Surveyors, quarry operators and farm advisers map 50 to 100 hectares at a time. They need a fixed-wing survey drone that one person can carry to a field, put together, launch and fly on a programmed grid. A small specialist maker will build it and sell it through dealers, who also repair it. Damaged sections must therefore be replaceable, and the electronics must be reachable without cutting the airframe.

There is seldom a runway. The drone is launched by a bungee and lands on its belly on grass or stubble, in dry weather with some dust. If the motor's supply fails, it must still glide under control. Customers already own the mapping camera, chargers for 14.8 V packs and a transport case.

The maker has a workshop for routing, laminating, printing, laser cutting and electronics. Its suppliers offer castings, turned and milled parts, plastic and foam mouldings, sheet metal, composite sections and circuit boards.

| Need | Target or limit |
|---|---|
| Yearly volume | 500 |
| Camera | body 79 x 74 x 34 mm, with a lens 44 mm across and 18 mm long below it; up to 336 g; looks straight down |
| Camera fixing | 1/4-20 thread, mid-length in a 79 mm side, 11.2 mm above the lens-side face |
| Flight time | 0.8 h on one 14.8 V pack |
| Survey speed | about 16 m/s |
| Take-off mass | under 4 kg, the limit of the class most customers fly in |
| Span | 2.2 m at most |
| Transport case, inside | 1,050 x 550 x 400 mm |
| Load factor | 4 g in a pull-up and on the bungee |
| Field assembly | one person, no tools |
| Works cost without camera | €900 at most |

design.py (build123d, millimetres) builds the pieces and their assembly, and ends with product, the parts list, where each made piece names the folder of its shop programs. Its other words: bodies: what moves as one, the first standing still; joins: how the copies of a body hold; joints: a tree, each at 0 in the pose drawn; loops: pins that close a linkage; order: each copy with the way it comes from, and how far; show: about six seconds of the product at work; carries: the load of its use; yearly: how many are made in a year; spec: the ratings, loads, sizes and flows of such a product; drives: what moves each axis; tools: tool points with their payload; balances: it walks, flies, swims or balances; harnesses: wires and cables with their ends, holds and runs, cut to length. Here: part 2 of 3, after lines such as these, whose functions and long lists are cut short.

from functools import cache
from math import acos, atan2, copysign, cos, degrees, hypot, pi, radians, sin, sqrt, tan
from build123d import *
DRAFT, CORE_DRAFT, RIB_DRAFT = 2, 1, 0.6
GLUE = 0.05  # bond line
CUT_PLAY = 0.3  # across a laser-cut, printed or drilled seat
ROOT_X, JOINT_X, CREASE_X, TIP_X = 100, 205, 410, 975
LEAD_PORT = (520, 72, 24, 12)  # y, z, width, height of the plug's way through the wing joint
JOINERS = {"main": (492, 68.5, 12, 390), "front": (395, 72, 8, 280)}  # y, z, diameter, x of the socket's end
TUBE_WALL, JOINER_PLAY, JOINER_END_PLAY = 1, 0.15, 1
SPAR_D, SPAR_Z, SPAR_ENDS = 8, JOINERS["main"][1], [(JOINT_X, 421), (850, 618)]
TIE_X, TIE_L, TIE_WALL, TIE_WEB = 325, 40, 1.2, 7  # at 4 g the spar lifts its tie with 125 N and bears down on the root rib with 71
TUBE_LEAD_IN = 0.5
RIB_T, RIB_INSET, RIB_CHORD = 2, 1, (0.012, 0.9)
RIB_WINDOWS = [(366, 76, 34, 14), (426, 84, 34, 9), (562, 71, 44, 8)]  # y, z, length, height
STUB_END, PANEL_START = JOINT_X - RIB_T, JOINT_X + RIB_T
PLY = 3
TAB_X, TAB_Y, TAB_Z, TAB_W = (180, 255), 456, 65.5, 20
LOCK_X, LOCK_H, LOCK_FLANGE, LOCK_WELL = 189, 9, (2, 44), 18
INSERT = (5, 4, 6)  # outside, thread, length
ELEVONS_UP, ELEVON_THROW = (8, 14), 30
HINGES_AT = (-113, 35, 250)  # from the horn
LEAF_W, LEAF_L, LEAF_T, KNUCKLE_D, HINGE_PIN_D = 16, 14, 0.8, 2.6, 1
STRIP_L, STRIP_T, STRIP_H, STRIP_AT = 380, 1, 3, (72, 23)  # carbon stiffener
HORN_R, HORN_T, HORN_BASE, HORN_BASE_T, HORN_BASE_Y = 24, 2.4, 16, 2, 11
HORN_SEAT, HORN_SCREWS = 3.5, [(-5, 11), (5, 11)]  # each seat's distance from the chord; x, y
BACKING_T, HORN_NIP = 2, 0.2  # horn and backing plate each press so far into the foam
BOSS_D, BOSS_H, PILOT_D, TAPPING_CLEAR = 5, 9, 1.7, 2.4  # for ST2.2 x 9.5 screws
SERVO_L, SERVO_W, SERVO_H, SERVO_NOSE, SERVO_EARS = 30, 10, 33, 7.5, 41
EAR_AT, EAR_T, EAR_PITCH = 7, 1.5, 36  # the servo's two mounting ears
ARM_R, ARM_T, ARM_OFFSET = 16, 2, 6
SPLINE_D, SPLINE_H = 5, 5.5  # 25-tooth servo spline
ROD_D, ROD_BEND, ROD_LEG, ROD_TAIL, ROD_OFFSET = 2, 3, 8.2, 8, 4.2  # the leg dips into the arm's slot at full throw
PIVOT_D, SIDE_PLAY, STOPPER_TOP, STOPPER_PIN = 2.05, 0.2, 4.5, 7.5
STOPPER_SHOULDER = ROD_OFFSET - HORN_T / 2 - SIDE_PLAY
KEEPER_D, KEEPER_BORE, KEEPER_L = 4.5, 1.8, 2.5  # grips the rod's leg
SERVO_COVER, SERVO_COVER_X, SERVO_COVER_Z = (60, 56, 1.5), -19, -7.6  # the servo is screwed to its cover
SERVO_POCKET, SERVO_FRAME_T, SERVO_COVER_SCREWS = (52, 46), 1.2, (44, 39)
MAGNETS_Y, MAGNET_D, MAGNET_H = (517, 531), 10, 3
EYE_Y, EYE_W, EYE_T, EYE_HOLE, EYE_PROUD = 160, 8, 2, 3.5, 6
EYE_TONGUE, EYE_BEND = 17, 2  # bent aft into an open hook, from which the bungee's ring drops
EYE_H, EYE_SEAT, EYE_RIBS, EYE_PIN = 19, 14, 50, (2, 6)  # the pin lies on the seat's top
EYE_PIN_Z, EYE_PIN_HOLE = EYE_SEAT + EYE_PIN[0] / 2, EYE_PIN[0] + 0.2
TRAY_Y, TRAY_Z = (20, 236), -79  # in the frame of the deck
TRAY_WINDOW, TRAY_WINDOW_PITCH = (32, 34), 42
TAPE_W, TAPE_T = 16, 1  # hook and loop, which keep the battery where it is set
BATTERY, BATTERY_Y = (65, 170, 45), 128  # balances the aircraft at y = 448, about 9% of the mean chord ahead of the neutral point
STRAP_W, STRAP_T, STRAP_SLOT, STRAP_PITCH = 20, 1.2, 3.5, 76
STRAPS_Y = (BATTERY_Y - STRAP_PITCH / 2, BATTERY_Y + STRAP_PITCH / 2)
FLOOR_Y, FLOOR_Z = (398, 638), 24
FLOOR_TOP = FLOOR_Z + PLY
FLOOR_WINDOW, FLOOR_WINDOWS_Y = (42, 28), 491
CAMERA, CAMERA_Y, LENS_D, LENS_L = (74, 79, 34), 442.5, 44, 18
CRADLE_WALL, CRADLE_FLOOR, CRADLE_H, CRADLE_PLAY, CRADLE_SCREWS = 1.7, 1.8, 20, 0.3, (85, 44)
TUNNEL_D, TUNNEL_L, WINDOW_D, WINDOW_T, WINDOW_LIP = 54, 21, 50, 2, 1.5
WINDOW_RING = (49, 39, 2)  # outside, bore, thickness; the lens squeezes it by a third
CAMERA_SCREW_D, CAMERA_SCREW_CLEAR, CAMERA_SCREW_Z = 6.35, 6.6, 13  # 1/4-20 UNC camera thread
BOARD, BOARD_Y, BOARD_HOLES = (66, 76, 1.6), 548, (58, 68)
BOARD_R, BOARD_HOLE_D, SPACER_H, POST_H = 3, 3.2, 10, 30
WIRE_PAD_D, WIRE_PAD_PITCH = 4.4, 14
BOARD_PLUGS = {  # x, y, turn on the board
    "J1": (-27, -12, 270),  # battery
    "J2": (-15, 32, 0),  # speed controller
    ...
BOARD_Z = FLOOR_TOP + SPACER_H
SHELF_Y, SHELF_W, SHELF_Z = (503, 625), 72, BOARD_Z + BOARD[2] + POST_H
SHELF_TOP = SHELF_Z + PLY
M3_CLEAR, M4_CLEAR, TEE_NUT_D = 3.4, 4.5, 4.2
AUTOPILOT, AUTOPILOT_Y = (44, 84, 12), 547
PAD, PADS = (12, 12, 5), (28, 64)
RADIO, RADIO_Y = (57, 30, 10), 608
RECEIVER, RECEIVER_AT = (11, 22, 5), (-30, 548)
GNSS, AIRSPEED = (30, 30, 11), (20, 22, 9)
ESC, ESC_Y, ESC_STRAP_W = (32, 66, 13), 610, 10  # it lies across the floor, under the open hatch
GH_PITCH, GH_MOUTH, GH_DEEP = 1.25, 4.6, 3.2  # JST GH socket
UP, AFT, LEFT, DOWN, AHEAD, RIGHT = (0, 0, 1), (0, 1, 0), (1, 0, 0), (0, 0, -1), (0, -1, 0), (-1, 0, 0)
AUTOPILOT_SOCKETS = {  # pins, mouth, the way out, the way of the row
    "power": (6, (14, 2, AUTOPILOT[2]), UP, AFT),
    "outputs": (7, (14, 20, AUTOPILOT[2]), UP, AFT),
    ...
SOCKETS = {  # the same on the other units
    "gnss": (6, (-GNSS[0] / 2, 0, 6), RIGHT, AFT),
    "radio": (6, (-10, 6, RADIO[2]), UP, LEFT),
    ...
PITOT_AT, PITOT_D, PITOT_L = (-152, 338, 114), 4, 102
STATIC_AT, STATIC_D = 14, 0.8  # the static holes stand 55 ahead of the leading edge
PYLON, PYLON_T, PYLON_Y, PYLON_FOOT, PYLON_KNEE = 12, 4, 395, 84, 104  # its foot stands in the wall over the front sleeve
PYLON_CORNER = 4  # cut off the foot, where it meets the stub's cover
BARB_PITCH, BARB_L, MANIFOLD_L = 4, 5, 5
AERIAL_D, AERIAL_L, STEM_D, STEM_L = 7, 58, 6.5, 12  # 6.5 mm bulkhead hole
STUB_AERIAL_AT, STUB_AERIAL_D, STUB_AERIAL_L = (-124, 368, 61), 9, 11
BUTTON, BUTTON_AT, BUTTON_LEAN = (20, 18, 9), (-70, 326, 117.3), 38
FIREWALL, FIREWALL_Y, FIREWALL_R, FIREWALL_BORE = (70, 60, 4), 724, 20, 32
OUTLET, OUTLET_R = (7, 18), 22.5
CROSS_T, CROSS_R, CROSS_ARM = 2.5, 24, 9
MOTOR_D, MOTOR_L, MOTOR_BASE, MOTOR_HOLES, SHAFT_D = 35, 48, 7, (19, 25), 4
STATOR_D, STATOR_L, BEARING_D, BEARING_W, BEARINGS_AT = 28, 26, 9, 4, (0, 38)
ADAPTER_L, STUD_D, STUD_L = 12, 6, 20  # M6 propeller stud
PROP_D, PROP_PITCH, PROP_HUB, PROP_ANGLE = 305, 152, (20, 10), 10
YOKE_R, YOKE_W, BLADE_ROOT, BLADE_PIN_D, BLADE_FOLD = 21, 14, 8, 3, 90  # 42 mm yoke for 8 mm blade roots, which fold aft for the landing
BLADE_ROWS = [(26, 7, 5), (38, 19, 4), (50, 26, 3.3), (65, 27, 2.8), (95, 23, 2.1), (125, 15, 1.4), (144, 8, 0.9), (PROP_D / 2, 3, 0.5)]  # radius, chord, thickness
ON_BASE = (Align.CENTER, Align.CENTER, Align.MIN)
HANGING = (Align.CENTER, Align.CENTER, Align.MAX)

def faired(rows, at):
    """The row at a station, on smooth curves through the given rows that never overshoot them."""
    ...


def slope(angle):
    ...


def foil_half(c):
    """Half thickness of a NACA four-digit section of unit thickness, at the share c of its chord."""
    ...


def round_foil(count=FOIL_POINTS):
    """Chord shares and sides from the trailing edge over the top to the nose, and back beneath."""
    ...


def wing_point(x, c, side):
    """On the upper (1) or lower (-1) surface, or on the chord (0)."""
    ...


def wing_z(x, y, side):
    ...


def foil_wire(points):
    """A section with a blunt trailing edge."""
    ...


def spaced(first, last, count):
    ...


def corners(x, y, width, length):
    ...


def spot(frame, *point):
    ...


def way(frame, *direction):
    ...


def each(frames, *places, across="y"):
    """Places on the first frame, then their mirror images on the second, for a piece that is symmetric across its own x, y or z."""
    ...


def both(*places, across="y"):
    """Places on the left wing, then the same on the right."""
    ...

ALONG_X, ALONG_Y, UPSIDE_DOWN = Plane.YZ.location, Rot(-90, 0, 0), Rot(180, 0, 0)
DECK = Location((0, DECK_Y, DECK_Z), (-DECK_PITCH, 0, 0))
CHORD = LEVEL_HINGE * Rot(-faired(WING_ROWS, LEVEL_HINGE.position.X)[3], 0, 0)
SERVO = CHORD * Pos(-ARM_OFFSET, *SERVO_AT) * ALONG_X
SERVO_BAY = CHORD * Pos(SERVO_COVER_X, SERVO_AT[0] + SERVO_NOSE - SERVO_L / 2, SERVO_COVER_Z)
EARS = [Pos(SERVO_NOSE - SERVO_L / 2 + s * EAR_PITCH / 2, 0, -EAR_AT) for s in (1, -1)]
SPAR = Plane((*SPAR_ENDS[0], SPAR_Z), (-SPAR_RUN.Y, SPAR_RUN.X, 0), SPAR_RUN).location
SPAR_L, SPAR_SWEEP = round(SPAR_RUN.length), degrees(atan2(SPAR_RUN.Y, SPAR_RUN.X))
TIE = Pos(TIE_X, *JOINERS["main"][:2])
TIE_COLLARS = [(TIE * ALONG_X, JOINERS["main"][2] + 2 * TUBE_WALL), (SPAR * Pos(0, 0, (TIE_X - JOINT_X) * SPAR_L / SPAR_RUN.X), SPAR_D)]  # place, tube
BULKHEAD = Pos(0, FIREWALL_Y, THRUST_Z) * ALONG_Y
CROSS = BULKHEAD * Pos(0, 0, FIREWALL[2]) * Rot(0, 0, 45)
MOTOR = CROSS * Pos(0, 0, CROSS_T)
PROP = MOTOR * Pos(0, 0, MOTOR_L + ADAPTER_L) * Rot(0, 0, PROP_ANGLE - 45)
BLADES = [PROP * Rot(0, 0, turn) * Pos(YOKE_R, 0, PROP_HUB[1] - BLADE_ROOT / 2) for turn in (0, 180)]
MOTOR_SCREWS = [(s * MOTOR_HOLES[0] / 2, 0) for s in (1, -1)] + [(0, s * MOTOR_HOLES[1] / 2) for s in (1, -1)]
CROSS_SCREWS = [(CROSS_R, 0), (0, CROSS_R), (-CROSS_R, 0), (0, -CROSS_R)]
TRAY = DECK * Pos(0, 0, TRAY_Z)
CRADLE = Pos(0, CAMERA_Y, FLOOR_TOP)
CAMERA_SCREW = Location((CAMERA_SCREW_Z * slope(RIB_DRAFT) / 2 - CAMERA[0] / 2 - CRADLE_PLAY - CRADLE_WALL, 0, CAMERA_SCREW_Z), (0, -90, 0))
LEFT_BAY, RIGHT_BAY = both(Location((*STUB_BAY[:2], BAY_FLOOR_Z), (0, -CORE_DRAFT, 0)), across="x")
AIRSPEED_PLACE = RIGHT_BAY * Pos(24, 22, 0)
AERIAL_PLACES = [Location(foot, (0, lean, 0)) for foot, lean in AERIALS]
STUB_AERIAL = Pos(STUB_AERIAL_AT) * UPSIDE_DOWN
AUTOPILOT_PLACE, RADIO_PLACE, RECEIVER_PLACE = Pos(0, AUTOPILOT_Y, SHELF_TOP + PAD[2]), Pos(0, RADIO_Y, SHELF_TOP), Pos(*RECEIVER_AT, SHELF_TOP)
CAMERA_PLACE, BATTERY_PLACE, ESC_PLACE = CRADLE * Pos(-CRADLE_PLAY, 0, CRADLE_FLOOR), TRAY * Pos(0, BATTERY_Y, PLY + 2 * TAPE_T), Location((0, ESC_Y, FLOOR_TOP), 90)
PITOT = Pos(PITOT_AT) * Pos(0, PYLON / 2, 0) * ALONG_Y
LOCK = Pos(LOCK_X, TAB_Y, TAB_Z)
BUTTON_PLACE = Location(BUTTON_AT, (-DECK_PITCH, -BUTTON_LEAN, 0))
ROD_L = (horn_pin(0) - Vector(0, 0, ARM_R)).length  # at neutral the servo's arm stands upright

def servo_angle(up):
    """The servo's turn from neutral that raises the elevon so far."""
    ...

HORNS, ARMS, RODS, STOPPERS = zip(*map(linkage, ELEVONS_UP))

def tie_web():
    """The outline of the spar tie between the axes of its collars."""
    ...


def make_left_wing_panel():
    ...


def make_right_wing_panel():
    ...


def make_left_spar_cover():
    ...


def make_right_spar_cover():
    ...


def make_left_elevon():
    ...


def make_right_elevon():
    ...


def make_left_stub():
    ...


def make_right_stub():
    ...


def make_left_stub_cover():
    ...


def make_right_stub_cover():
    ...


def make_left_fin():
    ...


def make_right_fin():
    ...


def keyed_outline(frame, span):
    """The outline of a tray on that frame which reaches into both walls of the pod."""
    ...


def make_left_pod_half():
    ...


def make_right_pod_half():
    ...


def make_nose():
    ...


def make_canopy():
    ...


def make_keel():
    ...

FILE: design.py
# ---------------------------------------------------------------- laser-cut pieces
def make_root_rib():
    """Drawn with x aft and y up; faces both sides of each wing joint."""
    shares = [RIB_CHORD[0] + (RIB_CHORD[1] - RIB_CHORD[0]) * t * t for t in spaced(0, 1, 9)]
    upper, lower = ([(p.Y, p.Z - side * RIB_INSET) for p in (wing_point(JOINT_X, c, side) for c in shares)] for side in (1, -1))
    nose = wing_point(JOINT_X, 0, 0)
    with BuildPart() as rib:
        with BuildSketch():
            with BuildLine():
                for points in (upper, lower):
                    for k in range(0, len(shares) - 1, 2):
                        ThreePointArc(points[k : k + 3])
                ThreePointArc(upper[0], (nose.Y + RIB_INSET, nose.Z), lower[0])
                Line(upper[-1], lower[-1])
            make_face()
            for y, z, d, _ in JOINERS.values():
                with Locations((y, z)):
                    Circle((d + CUT_PLAY) / 2 + TUBE_WALL, mode=Mode.SUBTRACT)
            with Locations((SPAR_ENDS[0][1] + RIB_T / 2 * slope(SPAR_SWEEP), SPAR_Z)):
                SlotCenterToCenter(RIB_T / 2, SPAR_D + CUT_PLAY, mode=Mode.SUBTRACT)
            with Locations((TAB_Y, TAB_Z + PLY / 2)):
                Rectangle(TAB_W + 2 * CUT_PLAY, PLY + 2 * CUT_PLAY, mode=Mode.SUBTRACT)
            with Locations(LEAD_PORT[:2]):
                RectangleRounded(*LEAD_PORT[2:], 3, mode=Mode.SUBTRACT)
            for y, z, length, height in RIB_WINDOWS:
                with Locations((y, z)):
                    SlotOverall(length, height, mode=Mode.SUBTRACT)
        extrude(amount=RIB_T, dir=(0, 0, 1))
    return rib.part


def make_lock_tab():
    with BuildPart() as tab:
        with BuildSketch() as outline:
            with Locations((TAB_X[0] - LOCK_X, 0)):
                Rectangle(TAB_X[1] - TAB_X[0], TAB_W, align=(Align.MIN, Align.CENTER))
            chamfer(outline.vertices().group_by(Axis.X)[0], 3)  # lead-in
            Circle(M4_CLEAR / 2, mode=Mode.SUBTRACT)
        extrude(amount=PLY)
    return tab.part


def make_battery_tray():
    strap_x = (BATTERY[0] + STRAP_SLOT) / 2
    with BuildPart() as tray:
        with BuildSketch():
            Polygon(*keyed_outline(TRAY, TRAY_Y), align=None)
            with Locations(*[(x, y) for x in (-strap_x, strap_x) for y in STRAPS_Y]):
                SlotOverall(STRAP_W + 6, STRAP_SLOT, rotation=90, mode=Mode.SUBTRACT)
            with Locations((0, sum(TRAY_Y) / 2)), GridLocations(0, TRAY_WINDOW_PITCH, 1, 5):
                RectangleRounded(*TRAY_WINDOW, 4, mode=Mode.SUBTRACT)
            with Locations((0, STRAPS_Y[1])), GridLocations(BATTERY[0] + 18, STRAP_PITCH, 2, 2):
                RectangleRounded(16, TRAY_WINDOW[1], 4, mode=Mode.SUBTRACT)
        extrude(amount=PLY)
    return tray.part


def make_equipment_floor():
    with BuildPart() as floor:
        with BuildSketch():
            Polygon(*keyed_outline(Pos(0, 0, FLOOR_Z), FLOOR_Y), align=None)
            with Locations((0, CAMERA_Y)):
                Circle(TUNNEL_D / 2 + 0.5, mode=Mode.SUBTRACT)
                with GridLocations(*CRADLE_SCREWS, 2, 2):
                    Circle(TEE_NUT_D / 2, mode=Mode.SUBTRACT)
            with Locations((0, BOARD_Y)):
                RectangleRounded(BOARD_HOLES[0] - 14, BOARD_HOLES[1] + 4, 8, mode=Mode.SUBTRACT)
                with GridLocations(*BOARD_HOLES, 2, 2):
                    Circle(M3_CLEAR / 2, mode=Mode.SUBTRACT)
                with GridLocations(BOARD_HOLES[0] + 20, 0, 2, 1):
                    RectangleRounded(18, BOARD_HOLES[1] - 20, 5, mode=Mode.SUBTRACT)
            with Locations((0, ESC_Y)):
                RectangleRounded(ESC[1] - 12, ESC[0] - 12, 6, mode=Mode.SUBTRACT)  # air under the speed controller
                with GridLocations(0, ESC[0] + STRAP_SLOT, 1, 2):
                    SlotOverall(ESC_STRAP_W + 6, STRAP_SLOT, mode=Mode.SUBTRACT)
            with Locations((0, FLOOR_WINDOWS_Y)), GridLocations(FLOOR_WINDOW[0] + 8, 0, 2, 1):
                RectangleRounded(*FLOOR_WINDOW, 6, mode=Mode.SUBTRACT)
        extrude(amount=PLY)
    return floor.part


def make_avionics_shelf():
    with BuildPart() as shelf:
        with BuildSketch():
            with Locations((0, sum(SHELF_Y) / 2)):
                RectangleRounded(SHELF_W, SHELF_Y[1] - SHELF_Y[0], 5)
            with Locations((0, BOARD_Y)), GridLocations(*BOARD_HOLES, 2, 2):
                Circle(M3_CLEAR / 2, mode=Mode.SUBTRACT)
            with Locations((0, AUTOPILOT_Y)):
                RectangleRounded(AUTOPILOT[0] - 6, PADS[1] - PAD[1] - 6, 5, mode=Mode.SUBTRACT)
        extrude(amount=PLY)
    return shelf.part


def make_firewall():
    with BuildPart() as firewall:
        with BuildSketch():
            RectangleRounded(*FIREWALL[:2], FIREWALL_R)
            Circle(FIREWALL_BORE / 2, mode=Mode.SUBTRACT)
            with PolarLocations(CROSS_R, 4, 45):
                Circle(TEE_NUT_D / 2, mode=Mode.SUBTRACT)
            with PolarLocations(OUTLET_R, 4):  # air outlets; the phases pass through the lowest
                RectangleRounded(*OUTLET, 3, mode=Mode.SUBTRACT)
            with Locations((0, FIREWALL_BORE / 2)):  # which opens into the bore, for their plug
                Rectangle(OUTLET[1] - 4, OUTLET[0] + 4, mode=Mode.SUBTRACT)
        extrude(amount=FIREWALL[2])
    return firewall.part


def make_motor_cross():
    with BuildPart() as cross:
        with BuildSketch():
            Circle(MOTOR_D / 2 - 4)
            for angle in (0, 90):
                SlotCenterToCenter(2 * CROSS_R, CROSS_ARM, rotation=angle)
            Circle(BEARING_D / 2, mode=Mode.SUBTRACT)
            with Locations(*MOTOR_SCREWS, *CROSS_SCREWS):  # the motor's M3 pattern of 19 and 25
                Circle(M3_CLEAR / 2, mode=Mode.SUBTRACT)
        extrude(amount=CROSS_T)
    return cross.part


def make_tow_eye():
    """An eye from the front and an open hook from the side; its window runs right through the bend."""
    front = -EYE_T / 2
    with BuildPart() as eye:
        with BuildSketch(Plane.YZ) as profile:
            Polygon((front, 0), (front + EYE_TONGUE, 0), (front + EYE_TONGUE, EYE_T), (-front, EYE_T), (-front, EYE_H), (front, EYE_H), align=None)
            fillet(profile.vertices().sort_by_distance((front, 0))[0], EYE_BEND + EYE_T)
            fillet(profile.vertices().sort_by_distance((-front, EYE_T))[0], EYE_BEND)
        extrude(amount=EYE_W / 2, both=True)
        fillet(eye.edges().filter_by(Axis.Z).group_by(Axis.Y)[-1] + eye.edges().filter_by(Axis.Y).group_by(Axis.Z)[-1], EYE_T)
        with BuildSketch(Plane.XZ):
            SlotOverall(2 * EYE_PROUD, EYE_HOLE, rotation=90)
            with Locations((0, EYE_PIN_Z)):
                Circle(EYE_PIN_HOLE / 2)
        extrude(amount=EYE_BEND - front, both=True, mode=Mode.SUBTRACT)
        with BuildSketch(), Locations((0, front)):
            SlotOverall(2 * EYE_PROUD, EYE_HOLE, rotation=90)
        extrude(amount=EYE_T, mode=Mode.SUBTRACT)
    return eye.part


def make_socket_plug(kind):
    """Closes a socket, so that the joiner can't wander."""
    with BuildPart() as plug:
        with BuildSketch():
            Circle(JOINERS[kind][2] / 2 - 2 * GLUE)
        extrude(amount=PLY)
    return plug.part


def make_damping_pad():
    with BuildPart() as pad:
        with BuildSketch():
            RectangleRounded(*PAD[:2], 1)
        extrude(amount=PAD[2])
    return pad.part


def make_window_ring():
    """Holds the window on its lip and keeps dust out; with the camera off, a scratched window lifts out."""
    return make_tube(*WINDOW_RING)


def make_power_board():
    with BuildPart() as board:
        with BuildSketch():
            RectangleRounded(*BOARD[:2], BOARD_R)
            with GridLocations(*BOARD_HOLES, 2, 2):
                Circle(BOARD_HOLE_D / 2, mode=Mode.SUBTRACT)
            with Locations(*[Location((x, y), turn) for x, y, turn in (BOARD_PLUGS["J1"], BOARD_PLUGS["J2"])]), Locations((0, 0), (WIRE_PAD_PITCH, 0)):
                Circle(WIRE_PAD_D / 2, mode=Mode.SUBTRACT)
        extrude(amount=BOARD[2])
    return board.part


# ---------------------------------------------------------------- moulded, printed and bent pieces
def tunnel_bore():
    """Stepped: the window lies on the lip at its lower end."""
    with BuildPart() as bore:
        with BuildSketch(Plane.XY.offset(WINDOW_LIP - TUNNEL_L)):
            Circle(WINDOW_D / 2 + 0.2)
        extrude(amount=TUNNEL_L + CRADLE_FLOOR, taper=-RIB_DRAFT)
        Cylinder(WINDOW_D / 2 - WINDOW_LIP, TUNNEL_L, align=HANGING)
    return bore.part


def cradle_moulding():
    inside = [size + 2 * CRADLE_PLAY for size in CAMERA[:2]]
    with BuildPart() as cradle:
        with BuildSketch():
            RectangleRounded(*(size + 2 * CRADLE_WALL for size in inside), 3 + CRADLE_WALL)
        extrude(amount=CRADLE_H, taper=RIB_DRAFT)
        with BuildSketch():
            with GridLocations(0, CRADLE_SCREWS[1], 1, 2):
                RectangleRounded(CRADLE_SCREWS[0] + 8, 12, 3)
            with GridLocations(*CRADLE_SCREWS, 2, 2):
                Circle(M3_CLEAR / 2, mode=Mode.SUBTRACT)
        extrude(amount=CRADLE_FLOOR)
        with BuildSketch(Plane.XY.offset(CRADLE_FLOOR)):
            RectangleRounded(*inside, 3)
        extrude(amount=CRADLE_H, taper=-RIB_DRAFT, mode=Mode.SUBTRACT)
        fillet(cradle.faces().filter_by(Plane.XY).sort_by(SortBy.AREA)[-2].edges(), CRADLE_WALL / 2)
        Cone(TUNNEL_D / 2 - TUNNEL_L * slope(RIB_DRAFT), TUNNEL_D / 2, TUNNEL_L, align=HANGING)  # lines the hole in the belly
        add(tunnel_bore(), mode=Mode.SUBTRACT)
    return cradle.part


def make_camera_cradle():
    with BuildPart() as cradle:
        add(cradle_moulding())
        with Locations(CAMERA_SCREW):
            Cylinder(CAMERA_SCREW_CLEAR / 2, 4 * CRADLE_WALL, mode=Mode.SUBTRACT)
    return cradle.part


def make_wing_lock():
    """The wing screw clamps the wing's tab against its underside; its flange is bonded to the stub's rib."""
    reach = STUB_END - LOCK_X
    with BuildPart() as lock:
        with BuildSketch():
            Circle(6)
            Polygon((0, -6), (reach, -TAB_W / 2), (reach, TAB_W / 2), (0, 6), align=None)
        extrude(amount=LOCK_H)
        with Locations((reach - LOCK_FLANGE[0] / 2, 0, -PLY)):
            Box(*LOCK_FLANGE, LOCK_H + 2 * PLY, align=ON_BASE)
            Box(LOCK_FLANGE[0], TAB_W + 3 * CUT_PLAY, PLY, align=ON_BASE, mode=Mode.SUBTRACT)
        chamfer(lock.edges().filter_by(Axis.Y).sort_by_distance((reach, 0, 0))[0], 1)  # lead-in
        Hole(INSERT[0] / 2)
    return lock.part


def make_spar_tie():
    """Two closed collars on a web: it hands the spar's load to the main socket."""
    with BuildPart() as tie:
        with BuildSketch():
            Polygon(*tie_web(), align=None)
        extrude(amount=TIE_WEB / 2, both=True)
        for place, d in TIE_COLLARS:
            bore = (d + CUT_PLAY) / 2
            with Locations(TIE.inverse() * place):
                Cylinder(bore + TIE_WALL, TIE_L, align=ON_BASE)
                Hole(bore)
                Cone(bore + CUT_PLAY, bore, CUT_PLAY, align=ON_BASE, mode=Mode.SUBTRACT)  # lead-in
    return tie.part


def horn_moulding():
    """Its origin lies on the hinge line; it is drafted each way from the blade's middle."""
    foot = HORN_SEAT + HORN_BASE_T / 2
    with BuildPart() as horn:
        with BuildSketch(Plane.YZ):
            with Locations((HORN_BASE_Y, foot)):
                Rectangle(HORN_BASE, HORN_BASE_T + 0.1)
        extrude(amount=HORN_BASE / 2, taper=RIB_DRAFT)
        mirror(about=Plane.YZ)
        with BuildSketch(Plane.YZ):
            Polygon((HORN_BASE_Y - 7, foot), (HORN_BASE_Y + 7, foot), (2.4, HORN_R + 1.5), (-2.6, HORN_R - 1), align=None)
            with Locations((0, HORN_R)):
                Circle(3)
        extrude(amount=HORN_T / 2, both=True)
    return horn.part


def make_horn():
    with BuildPart() as horn:
        add(horn_moulding())
        with Locations(*HORN_SCREWS):
            Hole(TAPPING_CLEAR / 2)
        with Locations(Pos(0, 0, HORN_R) * ALONG_X):
            Hole(PIVOT_D / 2)
    return horn.part


def make_backing_plate():
    """Its bosses pass through the elevon, so that the horn is screwed down on nylon."""
    with BuildPart() as plate:
        with BuildSketch():
            with Locations((0, HORN_BASE_Y)):
                RectangleRounded(HORN_BASE, HORN_BASE, 2)
        extrude(amount=BACKING_T)
        with Locations(*HORN_SCREWS):
            Cylinder(BOSS_D / 2, BACKING_T + 2 * HORN_SEAT, align=ON_BASE)
            Hole(PILOT_D / 2)
    return plate.part


def make_servo_frame():
    """Stays glued in the wing and takes the cover's screws."""
    with BuildPart() as frame:
        with BuildSketch():
            RectangleRounded(*SERVO_COVER[:2], 3)
            RectangleRounded(SERVO_COVER_SCREWS[0] - BOSS_D - 1, SERVO_POCKET[1] - 2, 2, mode=Mode.SUBTRACT)
            RectangleRounded(SERVO_POCKET[0] - 2, SERVO_COVER_SCREWS[1] - BOSS_D - 1, 2, mode=Mode.SUBTRACT)
        extrude(amount=SERVO_FRAME_T)
        with GridLocations(*SERVO_COVER_SCREWS, 2, 2):
            Cylinder(BOSS_D / 2, BOSS_H, align=ON_BASE)
            Hole(PILOT_D / 2)
    return frame.part


def make_servo_cover():
    """Two posts carry the servo by its ears, and it comes out with the cover."""
    seats = [SERVO_BAY.inverse() * SERVO * ear * Pos(0, 0, -EAR_T / 2) for ear in EARS]
    with BuildPart() as cover:
        with BuildSketch():
            RectangleRounded(*SERVO_COVER[:2], 3)
            with GridLocations(*SERVO_COVER_SCREWS, 2, 2):
                Circle(TAPPING_CLEAR / 2 + 0.1, mode=Mode.SUBTRACT)
        extrude(amount=-SERVO_COVER[2])
        for x, y, z in (seat.position for seat in seats):
            with Locations((x - BOSS_H / 2, y, 0)):
                Box(BOSS_H, BOSS_D + CUT_PLAY, z + 3, align=ON_BASE)
        with Locations(*seats):
            Hole(PILOT_D / 2)
    return cover.part


def make_pitot_pylon():
    """A collar on an arm that reaches forward from its foot."""
    back, foot, knee = PYLON_Y - PITOT_AT[1], PYLON_FOOT - PITOT_AT[2], PYLON_KNEE - PITOT_AT[2]
    skin = wing_z(-PITOT_AT[0], PYLON_Y, 1) - PITOT_AT[2]
    with BuildPart() as pylon:
        with BuildSketch(Plane.XY.offset(foot)) as sole:
            with Locations((0, back)):
                Rectangle(PYLON, PYLON)
            chamfer(sole.vertices().group_by(Axis.Y)[-1].sort_by(Axis.X)[-1], PYLON_CORNER)
        extrude(amount=round(skin - foot) + 1, taper=-DRAFT)
        with BuildSketch(Plane.YZ):
            Polygon((-PYLON / 2, -PITOT_D), (0, -2 * PITOT_D), (back - PYLON / 2, round(skin)), (back + PYLON / 2, round(skin)), (back, knee), (PYLON / 2, -PITOT_D), align=None)
        extrude(amount=PYLON_T / 2, both=True)
        with Locations(ALONG_Y):
            Cylinder(PYLON / 2, PYLON)
            Hole((PITOT_D + CUT_PLAY) / 2)
    return pylon.part


def make_pushrod():
    """Its origin lies where the leg for the servo arm meets the rod."""
    with BuildPart() as rod:
        with BuildLine() as path:
            FilletPolyline((-ROD_LEG, 0), (0, 0), (0, round(ROD_L) + ROD_TAIL), radius=ROD_BEND)
        with BuildSketch(Plane.YZ.offset(-ROD_LEG)):
            Circle(ROD_D / 2)
        sweep(path=path.line)
    return rod.part


# ---------------------------------------------------------------- bought: tubes and fasteners
def make_tube(outside, bore, length):
    with BuildPart() as tube:
        with BuildSketch():
            Circle(outside / 2)
            if bore:
                Circle(bore / 2, mode=Mode.SUBTRACT)
        extrude(amount=length)
    return tube.part


def joiner_length(socket_end):
    return 2 * (socket_end - PLY) - JOINER_END_PLAY


def make_joiner(kind):
    *_, d, half = JOINERS[kind]
    with BuildPart() as joiner:
        Cylinder((d - JOINER_PLAY) / 2, joiner_length(half))
        chamfer(joiner.edges().filter_by(GeomType.CIRCLE), TUBE_LEAD_IN)
        Hole(d / 2 - TUBE_WALL)
    return joiner.part


def make_sleeve(kind, length=None):
    """Through the centre body if a length is given, or else the socket in a wing."""
    *_, d, half = JOINERS[kind]
    with BuildPart() as sleeve:
        Cylinder(d / 2 + TUBE_WALL, length or half - JOINT_X, align=ON_BASE)
        chamfer(sleeve.edges().filter_by(GeomType.CIRCLE), TUBE_LEAD_IN)
        Hole(d / 2)
    return sleeve.part


def make_wing_spar():
    """Its root end is mitred, flush with the root rib."""
    with BuildPart() as spar:
        with Locations((0, 0, SPAR_L)):
            Cylinder(SPAR_D / 2, SPAR_L + SPAR_D, align=HANGING)
        Hole(SPAR_D / 2 - TUBE_WALL)
        split(bisect_by=Plane(SPAR.inverse() * Pos(JOINT_X, 0, 0) * ALONG_X))
    return spar.part


def make_elevon_strip():
    with BuildPart() as strip:
        Box(STRIP_L, STRIP_T, STRIP_H, align=HANGING)
    return strip.part


def make_screw(d, length, head_d, head_h, key=0):
    """A cap screw for a hexagon key, or else a pan head with a cross recess."""
    with BuildPart() as screw:
        Cylinder(head_d / 2, head_h, align=ON_BASE)
        fillet(screw.edges().sort_by(Axis.Z)[-1], head_h * (0.1 if key else 0.45))
        Cylinder(d / 2, length, align=HANGING)
        chamfer(screw.edges().sort_by(Axis.Z)[0], d * 0.12)
        with BuildSketch(Plane.XY.offset(head_h)):
            if key:
                RegularPolygon(key / 2, 6, major_radius=False)
            else:
                Rectangle(d, d / 4)
                Rectangle(d / 4, d)
        extrude(amount=-head_h / 2, mode=Mode.SUBTRACT)
    return screw.part


def make_wing_screw():
    with BuildPart() as screw:
        with BuildSketch(Plane.XY.offset(6)):
            Circle(8)
            with PolarLocations(8, 24):
                Circle(0.5, mode=Mode.SUBTRACT)
        extrude(amount=3.5)
        Cylinder(4, 6, align=ON_BASE)
        Cylinder(2, 10, align=HANGING)
    return screw.part


def make_hexagon(d, flats, height, collar=0):
    """A nut or a spacer, tapped through; a lock nut has a collar."""
    with BuildPart() as nut:
        with BuildSketch():
            RegularPolygon(flats / 2, 6, major_radius=False)
        extrude(amount=height)
        if collar:
            Cylinder(flats * 0.47, height + collar, align=ON_BASE)
        Hole(d / 2)
    return nut.part


def make_post():
    with BuildPart() as post:
        with BuildSketch():
            RegularPolygon(2.75, 6, major_radius=False)
        extrude(amount=POST_H)
        Cylinder(1.5, 6, align=HANGING)
        with Locations((0, 0, POST_H)):
            Hole(1.5, 8)
    return post.part


def make_lock_insert():
    with BuildPart() as insert:
        Cylinder(INSERT[0] / 2, INSERT[2], align=HANGING)
        Hole(INSERT[1] / 2)
    return insert.part


def make_tee_nut():
    with BuildPart() as nut:
        Cylinder(4.5, 0.8, align=HANGING)
        Cylinder(TEE_NUT_D / 2, 2.8, align=ON_BASE)
        Hole(1.5)
    return nut.part


def make_tape():
    with BuildPart() as tape:
        Box(TAPE_W, BATTERY[1] - 10, TAPE_T, align=ON_BASE)
    return tape.part


def make_band(width, height, broad, thick):
    """A strap, closed round a unit and its tray."""
    with BuildPart() as band:
        with BuildSketch(Plane.XZ):
            with Locations((0, height / 2)):
                RectangleRounded(width + 2 * thick, height + 2 * thick, thick)
                Rectangle(width, height, mode=Mode.SUBTRACT)
        extrude(amount=broad / 2, both=True)
    return band.part


# ---------------------------------------------------------------- bought: linkage and drives
def make_hinge_leaf(moving):
    """The fixed leaf has the two outer knuckles and the pin; the moving one turns between them."""
    with BuildPart() as leaf:
        with BuildSketch(Plane.YZ):
            Circle(KNUCKLE_D / 2)
            Rectangle(LEAF_L, LEAF_T, align=(Align.MIN if moving else Align.MAX, Align.CENTER))
        extrude(amount=LEAF_W / 2, both=True)
        with GridLocations(LEAF_W, 0, 2 if moving else 1, 1):
            Box(LEAF_W / 2 + SIDE_PLAY, KNUCKLE_D + 0.6, KNUCKLE_D + 0.6, mode=Mode.SUBTRACT)
        with Locations(ALONG_X):
            Cylinder(HINGE_PIN_D / 2 + 0.03 * moving, LEAF_W, mode=Mode.SUBTRACT if moving else Mode.ADD)
    return leaf.part


def make_servo_case():
    with BuildPart() as case:
        with BuildSketch():
            with Locations((SERVO_NOSE - SERVO_L / 2, 0)):
                RectangleRounded(SERVO_L, SERVO_W, 1)
        extrude(amount=-SERVO_H)
        with Locations((SERVO_NOSE - SERVO_L / 2, 0, -EAR_AT)):
            Box(SERVO_EARS, SERVO_W - 1, EAR_T)
        with Locations(*EARS):
            Hole(TAPPING_CLEAR / 2)
        Cylinder(SERVO_W / 2 - 0.5, 2, align=ON_BASE)  # over the output's ball bearing
        Cylinder(SPLINE_D / 2 + 0.03, 12, mode=Mode.SUBTRACT)
    return case.part


def make_servo_output():
    with BuildPart() as output:
        Cylinder(SPLINE_D / 2, 2 * SPLINE_H)
        with Locations((0, 0, SPLINE_H)):
            Hole(1, 5)
    return output.part


def make_servo_arm():
    with BuildPart() as arm:
        with BuildSketch(Plane.XY.offset(ARM_OFFSET)):
            Polygon((-3.5, 0), (3.5, 0), (2.3, ARM_R), (-2.3, ARM_R), align=None)
            with Locations((0, ARM_R)):
                Circle(2.4)
                Circle(PIVOT_D / 2, mode=Mode.SUBTRACT)
        extrude(amount=ARM_T / 2, both=True)
        with Locations((0, 0, ARM_OFFSET + ARM_T / 2)):
            Cylinder(4, 4.7, align=HANGING)
        Cylinder(SPLINE_D / 2, SPLINE_H, align=ON_BASE, mode=Mode.SUBTRACT)
        Hole(1.1)
    return arm.part


def make_rod_stopper():
    """A barrel with a cross hole for the rod, a set screw's thread, and a pin that turns in the horn."""
    with BuildPart() as stopper:
        with Locations((0, 0, -STOPPER_SHOULDER)):
            Cylinder(3, STOPPER_SHOULDER + STOPPER_TOP, align=ON_BASE)
            Cylinder(ROD_D / 2, STOPPER_PIN, align=HANGING)
        with Locations(ALONG_X):
            Hole(PIVOT_D / 2)
        Cylinder(1.5, STOPPER_TOP, align=ON_BASE, mode=Mode.SUBTRACT)
    return stopper.part


def make_set_screw():
    with BuildPart() as screw:
        Cylinder(1.5, 3, align=HANGING)
        with BuildSketch():
            RegularPolygon(0.75, 6, major_radius=False)
        extrude(amount=-1.2, mode=Mode.SUBTRACT)
    return screw.part

def make_motor_base():
    with BuildPart() as base:
        Cylinder(MOTOR_D / 2, MOTOR_BASE, align=ON_BASE)
        chamfer(base.edges().sort_by(Axis.Z)[0], 2)
        Cylinder(BEARING_D / 2 + 1.5, BEARINGS_AT[1] + BEARING_W, align=ON_BASE)  # bearing tube
        with Locations((0, 0, 2.5)), PolarLocations(OUTLET_R - 2.5, 1, 45):
            Box(10, 14, MOTOR_BASE - 3, align=ON_BASE)  # boot of the three leads
        with Locations(*MOTOR_SCREWS):
            Hole(1.5, 5)
        with PolarLocations(11, 4, 45):
            Hole(2.5)  # cooling
        Hole(BEARING_D / 2 - 1)
        with Locations(*[(0, 0, z) for z in BEARINGS_AT]):
            Cylinder(BEARING_D / 2, BEARING_W, align=ON_BASE, mode=Mode.SUBTRACT)
    return base.part


def make_motor_windings():
    with BuildPart() as stator:
        with BuildSketch(Plane.XY.offset(MOTOR_BASE + 6)):
            Circle(STATOR_D / 2)
            Circle(BEARING_D / 2 + 1.5, mode=Mode.SUBTRACT)
            with PolarLocations(STATOR_D / 2, 12):
                Rectangle(11, 1.2, mode=Mode.SUBTRACT)
        extrude(amount=STATOR_L)
    return stator.part


def make_motor_bell():
    """With its magnets, shaft, collar and propeller adapter."""
    with BuildPart() as bell:
        with Locations((0, 0, MOTOR_BASE + 0.5)):
            Cylinder(MOTOR_D / 2, MOTOR_L - MOTOR_BASE - 0.5, align=ON_BASE)
            chamfer(bell.edges().sort_by(Axis.Z)[-1], 3)
            Cylinder(STATOR_D / 2 + 0.3, BEARINGS_AT[1] + BEARING_W - MOTOR_BASE - 0.2, align=ON_BASE, mode=Mode.SUBTRACT)
        with PolarLocations(11.3, 6):
            Hole(2.5)  # cooling
        with Locations((0, 0, MOTOR_L)):
            Cylinder(8, ADAPTER_L, align=ON_BASE)
            Cylinder(STUD_D / 2, ADAPTER_L + STUD_L, align=ON_BASE)
            Cylinder(SHAFT_D / 2 - 0.02, MOTOR_L + 3, align=HANGING)
        with Locations((0, 0, -0.1)):
            Cylinder(3.2, 2, align=HANGING)
    return bell.part


def make_propeller():
    """The yoke: the floor of each fork stops its blade when spread, and the end wall when folded."""
    with BuildPart() as yoke:
        with BuildSketch():
            Circle(PROP_HUB[0] / 2)
            RectangleRounded(2 * YOKE_R + PROP_HUB[1], YOKE_W, 2)
        extrude(amount=PROP_HUB[1])
        with Locations(*[PROP.inverse() * place for place in BLADES]):
            with Locations((BLADE_ROOT / 2, 0, 0)):
                Box(2 * BLADE_ROOT, BLADE_ROOT + SIDE_PLAY, BLADE_ROOT, mode=Mode.SUBTRACT)
            Cylinder(BLADE_PIN_D / 2, YOKE_W, rotation=(90, 0, 0))
            with GridLocations(0, YOKE_W, 1, 2):  # the pivot bolt's head and nut
                Cylinder(BLADE_PIN_D - 0.3, 4, rotation=(90, 0, 0))
        Hole(STUD_D / 2 + 0.05)
    return yoke.part


def make_propeller_blade():
    """Its origin lies on its pivot."""
    sections = []
    for radius in spaced(BLADE_ROWS[0][0], PROP_D / 2, 13):
        chord, thick = faired(BLADE_ROWS, radius)
        twist = atan2(PROP_PITCH, 2 * pi * radius) * min(1, (radius / 40) ** 1.3)
        outline = [((0.4 - c) * chord, side * (thick * foil_half(c) + 0.2 * c)) for c, side in round_foil(15)]
        sections.append(foil_wire([Vector(radius - YOKE_R, u * cos(twist) + v * sin(twist), v * cos(twist) - u * sin(twist)) for u, v in outline]))
    with BuildPart() as blade:
        with BuildSketch(Plane.XZ):
            with Locations((BLADE_ROOT / 2, 0)):
                SlotCenterToCenter(BLADE_ROOT, BLADE_ROOT - 0.1)
            Circle(BLADE_PIN_D / 2 + 0.04, mode=Mode.SUBTRACT)
        extrude(amount=BLADE_ROOT / 2, both=True)
        add(Solid.make_loft(sections))
    return blade.part


# ---------------------------------------------------------------- bought: battery, camera and avionics
def make_case(size, sockets=(), radius=2):
    """A boxed unit, with the mouths of its JST GH sockets."""
    with BuildPart() as case:
        with BuildSketch():
            RectangleRounded(*size[:2], radius)
        extrude(amount=size[2])
        chamfer(case.edges().group_by(Axis.Z)[-1], radius / 3)
        for pins, at, out, row in sockets:
            with Locations(Plane(at, row, out)):
                Box(GH_PITCH * pins + 1.8, GH_MOUTH, 2 * GH_DEEP, mode=Mode.SUBTRACT)
    return case.part


def make_camera():
    with BuildPart() as camera:
        add(make_case(CAMERA, [SOCKETS["camera"]], 3))
        chamfer(camera.edges().group_by(Axis.Z)[0], 1)
        Cylinder(LENS_D / 2, LENS_L, align=HANGING)
        with Locations((0, 0, -LENS_L)):
            Cone(LENS_D / 2 - 3, LENS_D / 4, 3, align=ON_BASE, mode=Mode.SUBTRACT)
        with Locations(Pos(-CAMERA[0] / 2, 0, CAMERA_SCREW_Z - CRADLE_FLOOR) * ALONG_X):
            Hole(CAMERA_SCREW_D / 2, 8)
    return camera.part


def make_airspeed_sensor():
    with BuildPart() as sensor:
        add(make_case(AIRSPEED, [SOCKETS["airspeed"]]))
        with Locations(Pos(-AIRSPEED[0] / 2, 0, AIRSPEED[2] / 2 + 1) * ALONG_X), GridLocations(BARB_PITCH, 0, 2, 1):
            Cylinder(1, BARB_L, align=HANGING)
    return sensor.part


def make_safety_button():
    with BuildPart() as box:
        add(make_case(BUTTON))
        Cylinder(3.5, BUTTON[2] + 1.5, align=ON_BASE)
    return box.part


def make_pitot():
    """Along z, aft; the manifold behind the pylon has one barb for total and one for static pressure."""
    with BuildPart() as pitot:
        Cylinder(PITOT_D / 2, PITOT_L, align=HANGING)
        fillet(pitot.edges().sort_by(Axis.Z)[0], 1.2)
        Cylinder(0.6, PITOT_L, align=HANGING, mode=Mode.SUBTRACT)
        with Locations((0, 0, STATIC_AT - PITOT_L)), PolarLocations(PITOT_D / 2, 4, 45):
            Cylinder(STATIC_D / 2, 1.2, rotation=(0, 90, 0), mode=Mode.SUBTRACT)
        with BuildSketch():
            SlotCenterToCenter(BARB_PITCH, PITOT_D + 1)
        extrude(amount=MANIFOLD_L)
        with GridLocations(BARB_PITCH, 0, 2, 1):
            Cylinder(1, MANIFOLD_L + BARB_L, align=ON_BASE)
    return pitot.part


def make_aerial(diameter, length):
    with BuildPart() as aerial:
        Cylinder(diameter / 2, length, align=ON_BASE)
        fillet(aerial.edges().sort_by(Axis.Z)[-1], diameter / 3)
        Cylinder(STEM_D / 2, STEM_L, align=HANGING)
    return aerial.part


# ---------------------------------------------------------------- assembly
def on_joiner(kind, x):
    return Pos(x, *JOINERS[kind][:2]) * ALONG_X


if __name__ == "__main__":
    rib, tab, lock, wing_screw, insert = make_root_rib(), make_lock_tab(), make_wing_lock(), make_wing_screw(), make_lock_insert()
    main_socket, front_socket, spar = make_sleeve("main"), make_sleeve("front"), make_wing_spar()
    spar_tie, blade = make_spar_tie(), make_propeller_blade()
    main_plug, front_plug = make_socket_plug("main"), make_socket_plug("front")
    fixed_leaf, moving_leaf, strip = make_hinge_leaf(False), make_hinge_leaf(True), make_elevon_strip()
    horn, backing, tapping_screw = make_horn(), make_backing_plate(), make_screw(2.2, 9.5, 4.2, 1.8)
    servo_frame, tape, cross_screw = make_servo_frame(), make_tape(), make_screw(3, 8, 5.5, 3, key=2.5)
    tapes = [TRAY * Pos(side * (TRAY_WINDOW[0] + TAPE_W) / 2, BATTERY_Y, PLY) for side in (1, -1)]
    servo, output, arm, arm_screw, servo_cover = make_servo_case(), make_servo_output(), make_servo_arm(), make_screw(2, 5, 4, 1.6), make_servo_cover()
    rod, keeper, stopper, set_screw, stopper_nut = make_pushrod(), make_tube(KEEPER_D, KEEPER_BORE, KEEPER_L), make_rod_stopper(), make_set_screw(), make_hexagon(2, 4, 1.6, 0.6)
    tee_nut, spacer, post, pad, magnet = make_tee_nut(), make_hexagon(3, 5.5, SPACER_H), make_post(), make_damping_pad(), make_tube(MAGNET_D, 0, MAGNET_H)
    cap_screw, pan_screw, bearing = make_screw(3, 6, 5.5, 3, key=2.5), make_screw(3, 8, 5.6, 2.4), make_tube(BEARING_D, SHAFT_D, BEARING_W)
    stack, cradle_feet = corners(0, BOARD_Y, *BOARD_HOLES), corners(0, CAMERA_Y, *CRADLE_SCREWS)
    left_pose, right_pose = each(HORNS, CHORD.inverse(), across="x")
    assembly = Compound(
        children=[
            Location() * make_right_pod_half(),  # Right pod half-1
            Location() * make_left_pod_half(),  # Left pod half-1
            Location() * make_nose(),  # Nose-1
            DECK * make_canopy(),  # Canopy-1
            *[DECK * Pos(0, y, z) * magnet for z in (-MAGNET_H, 0) for y in MAGNETS_Y],  # Magnet
            Location() * make_keel(),  # Keel-1
            Pos(0, EYE_Y, 0) * make_tow_eye(),  # Tow eye-1
            Pos(0, EYE_Y - EYE_PIN[1] / 2, EYE_PIN_Z) * ALONG_Y * make_tube(EYE_PIN[0], 0, EYE_PIN[1]),  # Tow eye pin-1
            Location() * make_left_stub(),  # Left stub-1
            Location() * make_right_stub(),  # Right stub-1
            Location() * make_left_stub_cover(),  # Left stub cover-1
            Location() * make_right_stub_cover(),  # Right stub cover-1
            Location() * make_left_fin(),  # Left fin-1
            Location() * make_right_fin(),  # Right fin-1
            on_joiner("main", -JOINT_X) * make_sleeve("main", 2 * JOINT_X),  # Main sleeve-1
            on_joiner("front", -JOINT_X) * make_sleeve("front", 2 * JOINT_X),  # Front sleeve-1
            on_joiner("main", 0) * make_joiner("main"),  # Main joiner-1
            on_joiner("front", 0) * make_joiner("front"),  # Front joiner-1
            *[Pos(x, 0, 0) * ALONG_X * rib for x in (STUB_END, -JOINT_X, JOINT_X, -PANEL_START)],  # Root rib
            *[place * lock for place in both(LOCK * Pos(0, 0, PLY))],  # Wing lock
            *[place * insert for place in both(LOCK * Pos(0, 0, PLY) * UPSIDE_DOWN)],  # Lock insert
            *[place * tab for place in both(LOCK)],  # Lock tab
            *[place * wing_screw for place in both(LOCK * UPSIDE_DOWN)],  # Wing screw
            Location() * make_left_wing_panel(),  # Left wing panel-1
            Location() * make_right_wing_panel(),  # Right wing panel-1
            Location() * make_left_spar_cover(),  # Left spar cover-1
            Location() * make_right_spar_cover(),  # Right spar cover-1
            *[place * main_socket for place in both(on_joiner("main", JOINT_X))],  # Main socket
            *[place * front_socket for place in both(on_joiner("front", JOINT_X))],  # Front socket
            *[place * main_plug for place in both(on_joiner("main", JOINERS["main"][3] - PLY))],  # Main socket plug
            *[place * front_plug for place in both(on_joiner("front", JOINERS["front"][3] - PLY))],  # Front socket plug
            *[place * spar for place in both(SPAR)],  # Wing spar
            *[place * spar_tie for place in both(TIE, across="z")],  # Spar tie
            left_pose * make_left_elevon(),  # Left elevon-1
            right_pose * make_right_elevon(),  # Right elevon-1
            *[place * strip for place in each(HORNS, Pos(*STRIP_AT, 0))],  # Elevon strip
            *[place * fixed_leaf for place in both(*[CHORD * Pos(x, 0, 0) for x in HINGES_AT], across="x")],  # Hinge fixed half
            *[place * moving_leaf for place in each(HORNS, *[Pos(x, 0, 0) for x in HINGES_AT], across="x")],  # Hinge moving half
            *[place * horn for place in each(HORNS, across="x")],  # Horn
            *[place * backing for place in each(HORNS, Pos(0, 0, -HORN_SEAT - BACKING_T), across="x")],  # Backing plate
            *[place * tapping_screw for place in each(HORNS, *[Pos(x, y, HORN_SEAT + HORN_BASE_T) for x, y in HORN_SCREWS])],  # Tapping screw
            *[place * servo for place in both(SERVO)],  # Servo case
            *[place * output for place in each(ARMS)],  # Servo output
            *[place * arm for place in each(ARMS, across="x")],  # Servo arm
            *[place * arm_screw for place in each(ARMS, Pos(0, 0, ARM_OFFSET + ARM_T / 2))],  # Arm screw
            *[place * servo_frame for place in both(SERVO_BAY)],  # Servo frame
            *[place * servo_cover for place in both(SERVO_BAY)],  # Servo cover
            *[place * tapping_screw for place in both(*[SERVO * ear * Pos(0, 0, EAR_T / 2) for ear in EARS])],  # Tapping screw
            *[place * tapping_screw for place in both(*[SERVO_BAY * Pos(x, y, -SERVO_COVER[2]) * UPSIDE_DOWN for x, y in corners(0, 0, *SERVO_COVER_SCREWS)])],  # Tapping screw
            *[place * rod for place in each(RODS, across="z")],  # Pushrod
            *[place * keeper for place in each(ARMS, Pos(0, ARM_R, ARM_OFFSET - ARM_T / 2 - SIDE_PLAY - KEEPER_L))],  # Rod keeper
            *[place * stopper for place in each(STOPPERS)],  # Rod stopper
            *[place * set_screw for place in each(STOPPERS, Pos(0, 0, ROD_D / 2 + 3))],  # Set screw
            *[place * stopper_nut for place in each(STOPPERS, Pos(0, 0, -ROD_OFFSET - HORN_T / 2 - SIDE_PLAY) * UPSIDE_DOWN)],  # Stopper nut
            BULKHEAD * make_firewall(),  # Firewall-1
            *[CROSS * Pos(x, y, -FIREWALL[2]) * tee_nut for x, y in CROSS_SCREWS],  # Tee nut
            CROSS * make_motor_cross(),  # Motor cross-1
            *[CROSS * Pos(x, y, 0) * UPSIDE_DOWN * cap_screw for x, y in MOTOR_SCREWS],  # Cap screw
            *[MOTOR * Pos(x, y, 0) * cross_screw for x, y in CROSS_SCREWS],  # Cross screw
            MOTOR * make_motor_base(),  # Motor base-1
            MOTOR * make_motor_windings(),  # Motor windings-1
            *[MOTOR * Pos(0, 0, z) * bearing for z in BEARINGS_AT],  # Motor bearing
            MOTOR * make_motor_bell(),  # Motor bell-1
            PROP * make_propeller(),  # Propeller-1
            *[place * blade for place in BLADES],  # Propeller blade
            PROP * Pos(0, 0, PROP_HUB[1]) * make_tube(12, 6.4, 1.6),  # Propeller washer-1
            PROP * Pos(0, 0, PROP_HUB[1] + 1.6) * make_hexagon(STUD_D, 10, 5.2, 1.8),  # Propeller nut-1
            TRAY * make_battery_tray(),  # Battery tray-1
            *[place * tape for place in tapes],  # Hook tape
            *[place * Pos(0, 0, TAPE_T) * tape for place in tapes],  # Loop tape
            BATTERY_PLACE * make_case(BATTERY, radius=4),  # Battery-1
            *[TRAY * Pos(0, y, 0) * make_band(BATTERY[0], BATTERY[2] + 2 * TAPE_T + PLY, STRAP_W, STRAP_T) for y in STRAPS_Y],  # Battery strap
            Pos(0, 0, FLOOR_Z) * make_equipment_floor(),  # Equipment floor-1
            *[Pos(x, y, FLOOR_Z) * tee_nut for x, y in cradle_feet],  # Tee nut
            CRADLE * make_camera_cradle(),  # Camera cradle-1
            *[Pos(x, y, FLOOR_TOP + CRADLE_FLOOR) * cap_screw for x, y in cradle_feet],  # Cap screw
            CRADLE * Pos(0, 0, WINDOW_LIP - TUNNEL_L) * make_tube(WINDOW_D, 0, WINDOW_T),  # Lens window-1
            CRADLE * Pos(0, 0, WINDOW_LIP + WINDOW_T - TUNNEL_L) * make_window_ring(),  # Window ring-1
            CAMERA_PLACE * make_camera(),  # Camera-1
            CRADLE * CAMERA_SCREW * make_screw(CAMERA_SCREW_D, 8, 12, 3, key=4),  # Camera screw-1
            ESC_PLACE * make_case(ESC),  # Speed controller-1
            ESC_PLACE * Pos(0, 0, -PLY) * make_band(ESC[0], ESC[2] + PLY, ESC_STRAP_W, STRAP_T),  # Controller strap-1
            *[Pos(x, y, FLOOR_TOP) * spacer for x, y in stack],  # Spacer
            *[Pos(x, y, FLOOR_Z) * UPSIDE_DOWN * pan_screw for x, y in stack],  # Pan screw
            Pos(0, BOARD_Y, BOARD_Z) * make_power_board(),  # Power board-1
            *[Pos(x, y, SHELF_Z - POST_H) * post for x, y in stack],  # Post
            Pos(0, 0, SHELF_Z) * make_avionics_shelf(),  # Avionics shelf-1
            *[Pos(x, y, SHELF_TOP) * pan_screw for x, y in stack],  # Pan screw
            *[Pos(x, y, SHELF_TOP) * pad for x, y in corners(0, AUTOPILOT_Y, *PADS)],  # Damping pad
            AUTOPILOT_PLACE * make_case(AUTOPILOT, AUTOPILOT_SOCKETS.values(), 4),  # Autopilot-1
            RADIO_PLACE * make_case(RADIO, [SOCKETS["radio"]]),  # Telemetry radio-1
            RECEIVER_PLACE * make_case(RECEIVER, [SOCKETS["receiver"]], 1),  # Receiver-1
            LEFT_BAY * make_case(GNSS, [SOCKETS["gnss"]]),  # GNSS module-1
            AIRSPEED_PLACE * make_airspeed_sensor(),  # Airspeed sensor-1
            Pos(PITOT_AT) * make_pitot_pylon(),  # Pitot pylon-1
            PITOT * make_pitot(),  # Pitot-1
            BUTTON_PLACE * make_safety_button(),  # Safety button-1
            *[place * make_aerial(AERIAL_D, AERIAL_L) for place in AERIAL_PLACES],  # Telemetry aerial
            STUB_AERIAL * make_aerial(STUB_AERIAL_D, STUB_AERIAL_L),  # Receiver aerial-1
        ]
    )


# ---------------------------------------------------------------- product
BLACK, ORANGE = "#2c2c2e plastic", "#dc583f plastic"
SIDES = [("left", 1, 1), ("right", -1, 2)]  # name, sign of x, number of its copies


def made(material, finish, *names):
    return {name: {"folder": name.lower().replace(" ", "_"), "material": material, "finish": finish} for name in names}


def bought(name, material, finish, grams, *threads):
    return {"bought": name, "material": material, "finish": finish, "grams": grams, **({"threads": threads} if threads else {})}


def thread(male, d, pitch, start, end):
    return {"male": male, "d": d, "pitch": pitch, "from": start, "to": end}


def carbon_tube(outside, bore, length, note=""):
    return bought(f"carbon fibre tube {outside} x {bore}, {length} long{note}", "carbon fibre", "black plastic", round(1.55e-3 * pi / 4 * (outside**2 - bore**2) * length, 1))


def copies(name, first, last):
    return [f"{name}-{k}" for k in range(first, last + 1)]


def servo_move(n, up):
    """The turn of servo n, from where it stands, that sets its elevon so far up from neutral."""
    return round(servo_angle(up) - servo_angle(ELEVONS_UP[n - 1]), 1)


def put(names, source=None, travel=60):
    return {"put": [names] if isinstance(names, str) else names, **({"from": source, "travel": travel} if source else {})}


MOTOR_NAME = "brushless outrunner motor 35 x 48, 870 KV, 550 W, 14.8 V, with M6 propeller adapter"
SERVO_NAME = "thin wing servo 30 x 10 x 35, metal gears, ball bearing, 5 V, 0.5 N m"
PROP_NAME = "folding pusher propeller 12 x 6 inch, with 42 mm yoke, 6 mm bore"
HINGE_NAME = "nylon pinned model hinge 16 x 28"
pieces = {
    **made("foam", BLACK, "Nose", *[f"{side} {piece}" for side in ("Left", "Right") for piece in ("pod half", "stub", "stub cover", "fin", "wing panel", "spar cover", "elevon")]),
    "Canopy": {"folder": "canopy", "material": "foam", "finish": ORANGE},
    **made("foam", "grey plastic", "Damping pad", "Window ring"),
    **made("plywood", "plywood", "Battery tray", "Equipment floor", "Avionics shelf", "Firewall", "Lock tab", "Main socket plug", "Front socket plug"),
    **made("plywood", "black paint", "Root rib"),
    **made("ABS", ORANGE, "Keel"),
    **made("PA12", "black plastic", "Wing lock", "Spar tie", "Pitot pylon", "Servo frame", "Servo cover"),
    **made("PA12", "white plastic", "Backing plate"),
    **made("PA6", "white plastic", "Horn"),
    **made("ABS", BLACK, "Camera cradle"),
    **made("stainless steel 304", "stainless steel", "Tow eye"),
    **made("stainless spring steel 301", "stainless steel", "Pushrod"),
    **made("aluminium 6061-T6", "aluminium", "Motor cross"),
    **made("FR4", "green plastic", "Power board"),
    **{f"{kind.title()} joiner": carbon_tube(d, d - 2 * TUBE_WALL, joiner_length(half), f", ground to {d - JOINER_PLAY}") for kind, (_, _, d, half) in JOINERS.items()},
    **{f"{kind.title()} sleeve": carbon_tube(d + 2 * TUBE_WALL, d, 2 * JOINT_X) for kind, (_, _, d, half) in JOINERS.items()},
    **{f"{kind.title()} socket": carbon_tube(d + 2 * TUBE_WALL, d, half - JOINT_X) for kind, (_, _, d, half) in JOINERS.items()},
    "Wing spar": carbon_tube(SPAR_D, SPAR_D - 2 * TUBE_WALL, SPAR_L, f", one end cut at {SPAR_SWEEP:.0f} degrees"),
    "Elevon strip": bought(f"carbon fibre strip {STRIP_H} x {STRIP_T}, {STRIP_L} long", "carbon fibre", "black plastic", 1.8),
    "Hinge fixed half": bought(HINGE_NAME, "PA6", "black plastic", 0.3),
    "Hinge moving half": bought(HINGE_NAME, "PA6", "black plastic", 0.2),
    "Servo case": bought(SERVO_NAME, "aluminium", "black anodised", 23),
    "Servo output": bought(SERVO_NAME, "steel", "steel", 1.5, thread(False, 2, 0.4, (0, 0, SPLINE_H), (0, 0, SPLINE_H - 5))),
    "Servo arm": bought("servo arm 16 mm, 25-tooth spline", "PA6-GF30", "black plastic", 0.5),
    "Rod keeper": bought("push-on keeper for 2 mm pushrod", "TPU", "black rubber", 0.1),
    "Rod stopper": bought(
        f"linkage stopper for 2 mm pushrod, pin {STOPPER_PIN} long",
        "brass",
        "nickel",
        1.5,
        thread(False, 3, 0.5, (0, 0, STOPPER_TOP), (0, 0, 1)),
        thread(True, 2, 0.4, *[(0, 0, -STOPPER_SHOULDER - along) for along in (HORN_T + 2 * SIDE_PLAY, STOPPER_PIN)]),
    ),
    "Motor base": bought(MOTOR_NAME, "aluminium", "black anodised", 20, *[thread(False, 3, 0.5, (x, y, 0), (x, y, 5)) for x, y in MOTOR_SCREWS]),
    "Motor windings": bought(MOTOR_NAME, "copper on silicon steel", "copper", 76),
    "Motor bearing": bought(MOTOR_NAME, "bearing steel", "steel", 1),
    "Motor bell": bought(MOTOR_NAME, "aluminium and steel", "grey anodised", 72, thread(True, STUD_D, 1, (0, 0, MOTOR_L + ADAPTER_L + 8), (0, 0, MOTOR_L + ADAPTER_L + STUD_L))),
    "Propeller": bought(PROP_NAME, "aluminium", "black anodised", 17),
    "Propeller blade": bought(PROP_NAME, "PA6-GF30", "#1c2226 plastic", 7),
    "Speed controller": bought("brushless speed controller 60 A, 14.8 V, with brake, motor current limit set to 44 A and low-voltage cut-off", "aluminium and FR4", "red plastic", 62),
    "Battery": bought("lithium-polymer battery 4S 14.8 V 10 Ah, with XT90 lead", "lithium-polymer cells", "blue plastic", 880),
    "Battery strap": bought("hook-and-loop strap 20 x 300", "fabric", "black fabric", 4),
    **{f"{kind.title()} tape": bought(f"self-adhesive {kind} tape 16 x 160", "fabric", "black fabric", 1) for kind in ("hook", "loop")},
    "Controller strap": bought("hook-and-loop strap 10 x 150", "fabric", "black fabric", 1),
    "Camera": bought(
        "mapping camera 24 MP, 79 x 74 x 52, 12 to 25 V, 8 W",
        "aluminium",
        "dark grey paint",
        275,
        thread(False, CAMERA_SCREW_D, 1.27, *[(x - CAMERA[0] / 2, 0, CAMERA_SCREW_Z - CRADLE_FLOOR) for x in (0, 8)]),
    ),
    "Camera screw": bought("camera screw 1/4-20 x 8", "stainless steel", "stainless steel", 4, thread(True, CAMERA_SCREW_D, 1.27, (0, 0, 0), (0, 0, -8))),
    "Lens window": bought("optical glass window 50 x 2", "glass", "clear", 9.8),
    "Autopilot": bought("autopilot with gyros, accelerometers, barometer and log card, 5 V 2.5 W", "ABS", "dark grey plastic", 33),
    "Telemetry radio": bought("telemetry radio 900 MHz, two aerial ports, 5 V 2 W", "FR4", "aluminium", 15),
    "Receiver": bought("control receiver 2.4 GHz, 5 V 0.5 W", "FR4", "black plastic", 2),
    "GNSS module": bought("GNSS module with compass, 5 V 0.3 W", "ceramic and FR4", "beige plastic", 16),
    "Airspeed sensor": bought("differential pressure sensor I2C, 5 V 0.05 W", "FR4", "black plastic", 4),
    "Safety button": bought("safety button with lamp and buzzer, 3.3 V, with lead", "ABS", "black plastic", 4),
    "Pitot": bought("pitot-static tube 4 x 100", "aluminium", "aluminium", 4),
    "Telemetry aerial": bought("900 MHz whip aerial for a 6.5 mm hole, with U.FL lead", "TPE", "black plastic", 6),
    "Receiver aerial": bought("2.4 GHz stub aerial for a 6.5 mm hole, with U.FL lead", "ABS", "#c8961e plastic", 3),
    "Wing screw": bought("knurled thumb screw M4 x 10, with collar, head 16 x 9.5, nylon", "PA6", "black plastic", 1.3, thread(True, 4, 0.7, (0, 0, 0), (0, 0, -10))),
    "Tee nut": bought("tee nut M3, pronged, flange 9", "mild steel", "zinc steel", 0.5, thread(False, 3, 0.5, (0, 0, -0.8), (0, 0, 2.8))),
    "Spacer": bought("hexagon standoff M3 x 10, aluminium", "aluminium", "black anodised", 0.5, thread(False, 3, 0.5, (0, 0, 0), (0, 0, SPACER_H))),
    "Post": bought(
        "male-female hexagon standoff M3 x 30 + 6, aluminium", "aluminium", "black anodised", 2.1, thread(True, 3, 0.5, (0, 0, 0), (0, 0, -6)), thread(False, 3, 0.5, (0, 0, POST_H), (0, 0, POST_H - 8))
    ),
    "Magnet": {"bought": "MAGNET 10x3"},
    "Tow eye pin": {"bought": "ISO2338 2x6"},
    "Lock insert": {"bought": "INSERT M4x6"},
    "Tapping screw": {"bought": "TAPPING 2.2x9.5"},
    "Arm screw": {"bought": "ISO7045 M2x5"},
    "Set screw": {"bought": "ISO4026 M3x3"},
    "Stopper nut": {"bought": "ISO10511 M2"},
    "Cap screw": {"bought": "ISO4762 M3x6"},
    "Cross screw": {"bought": "ISO4762 M3x8"},
    "Pan screw": {"bought": "ISO7045 M3x8"},
    "Propeller washer": {"bought": "ISO7089 M6"},
    "Propeller nut": {"bought": "ISO7040 M6"},
}

POD_HALVES = ["Right pod half-1", "Left pod half-1"]
bodies = {"airframe": ["Right pod half-1"], "propeller": ["Motor bell-1", "Propeller-1", "Propeller washer-1", "Propeller nut-1"]}
joints = [{"name": "propeller", "type": "hinge", "on": "airframe", "moves": "propeller", "at": spot(MOTOR, 0, 0, 0), "axis": AFT}]
drives = [{"joint": "propeller", "by": ["Motor windings-1", "Motor bell-1"], "rated": 0.33, "peak": 0.46, "speed": 63000}]  # at 32 and 44 A; 10,500 rpm
for n, place in enumerate(BLADES, 1):  # flung out by the motor, and laid back by the air when it is braked
    bodies[f"blade {n}"] = [f"Propeller blade-{n}"]
    fold = {"type": "hinge", "on": "propeller", "at": spot(place, 0, 0, 0), "axis": way(place, *AHEAD), "range": [0, BLADE_FOLD], "holds_by": "load"}
    joints.append({**fold, "name": f"blade {n} fold", "moves": f"blade {n}"})
loops = []
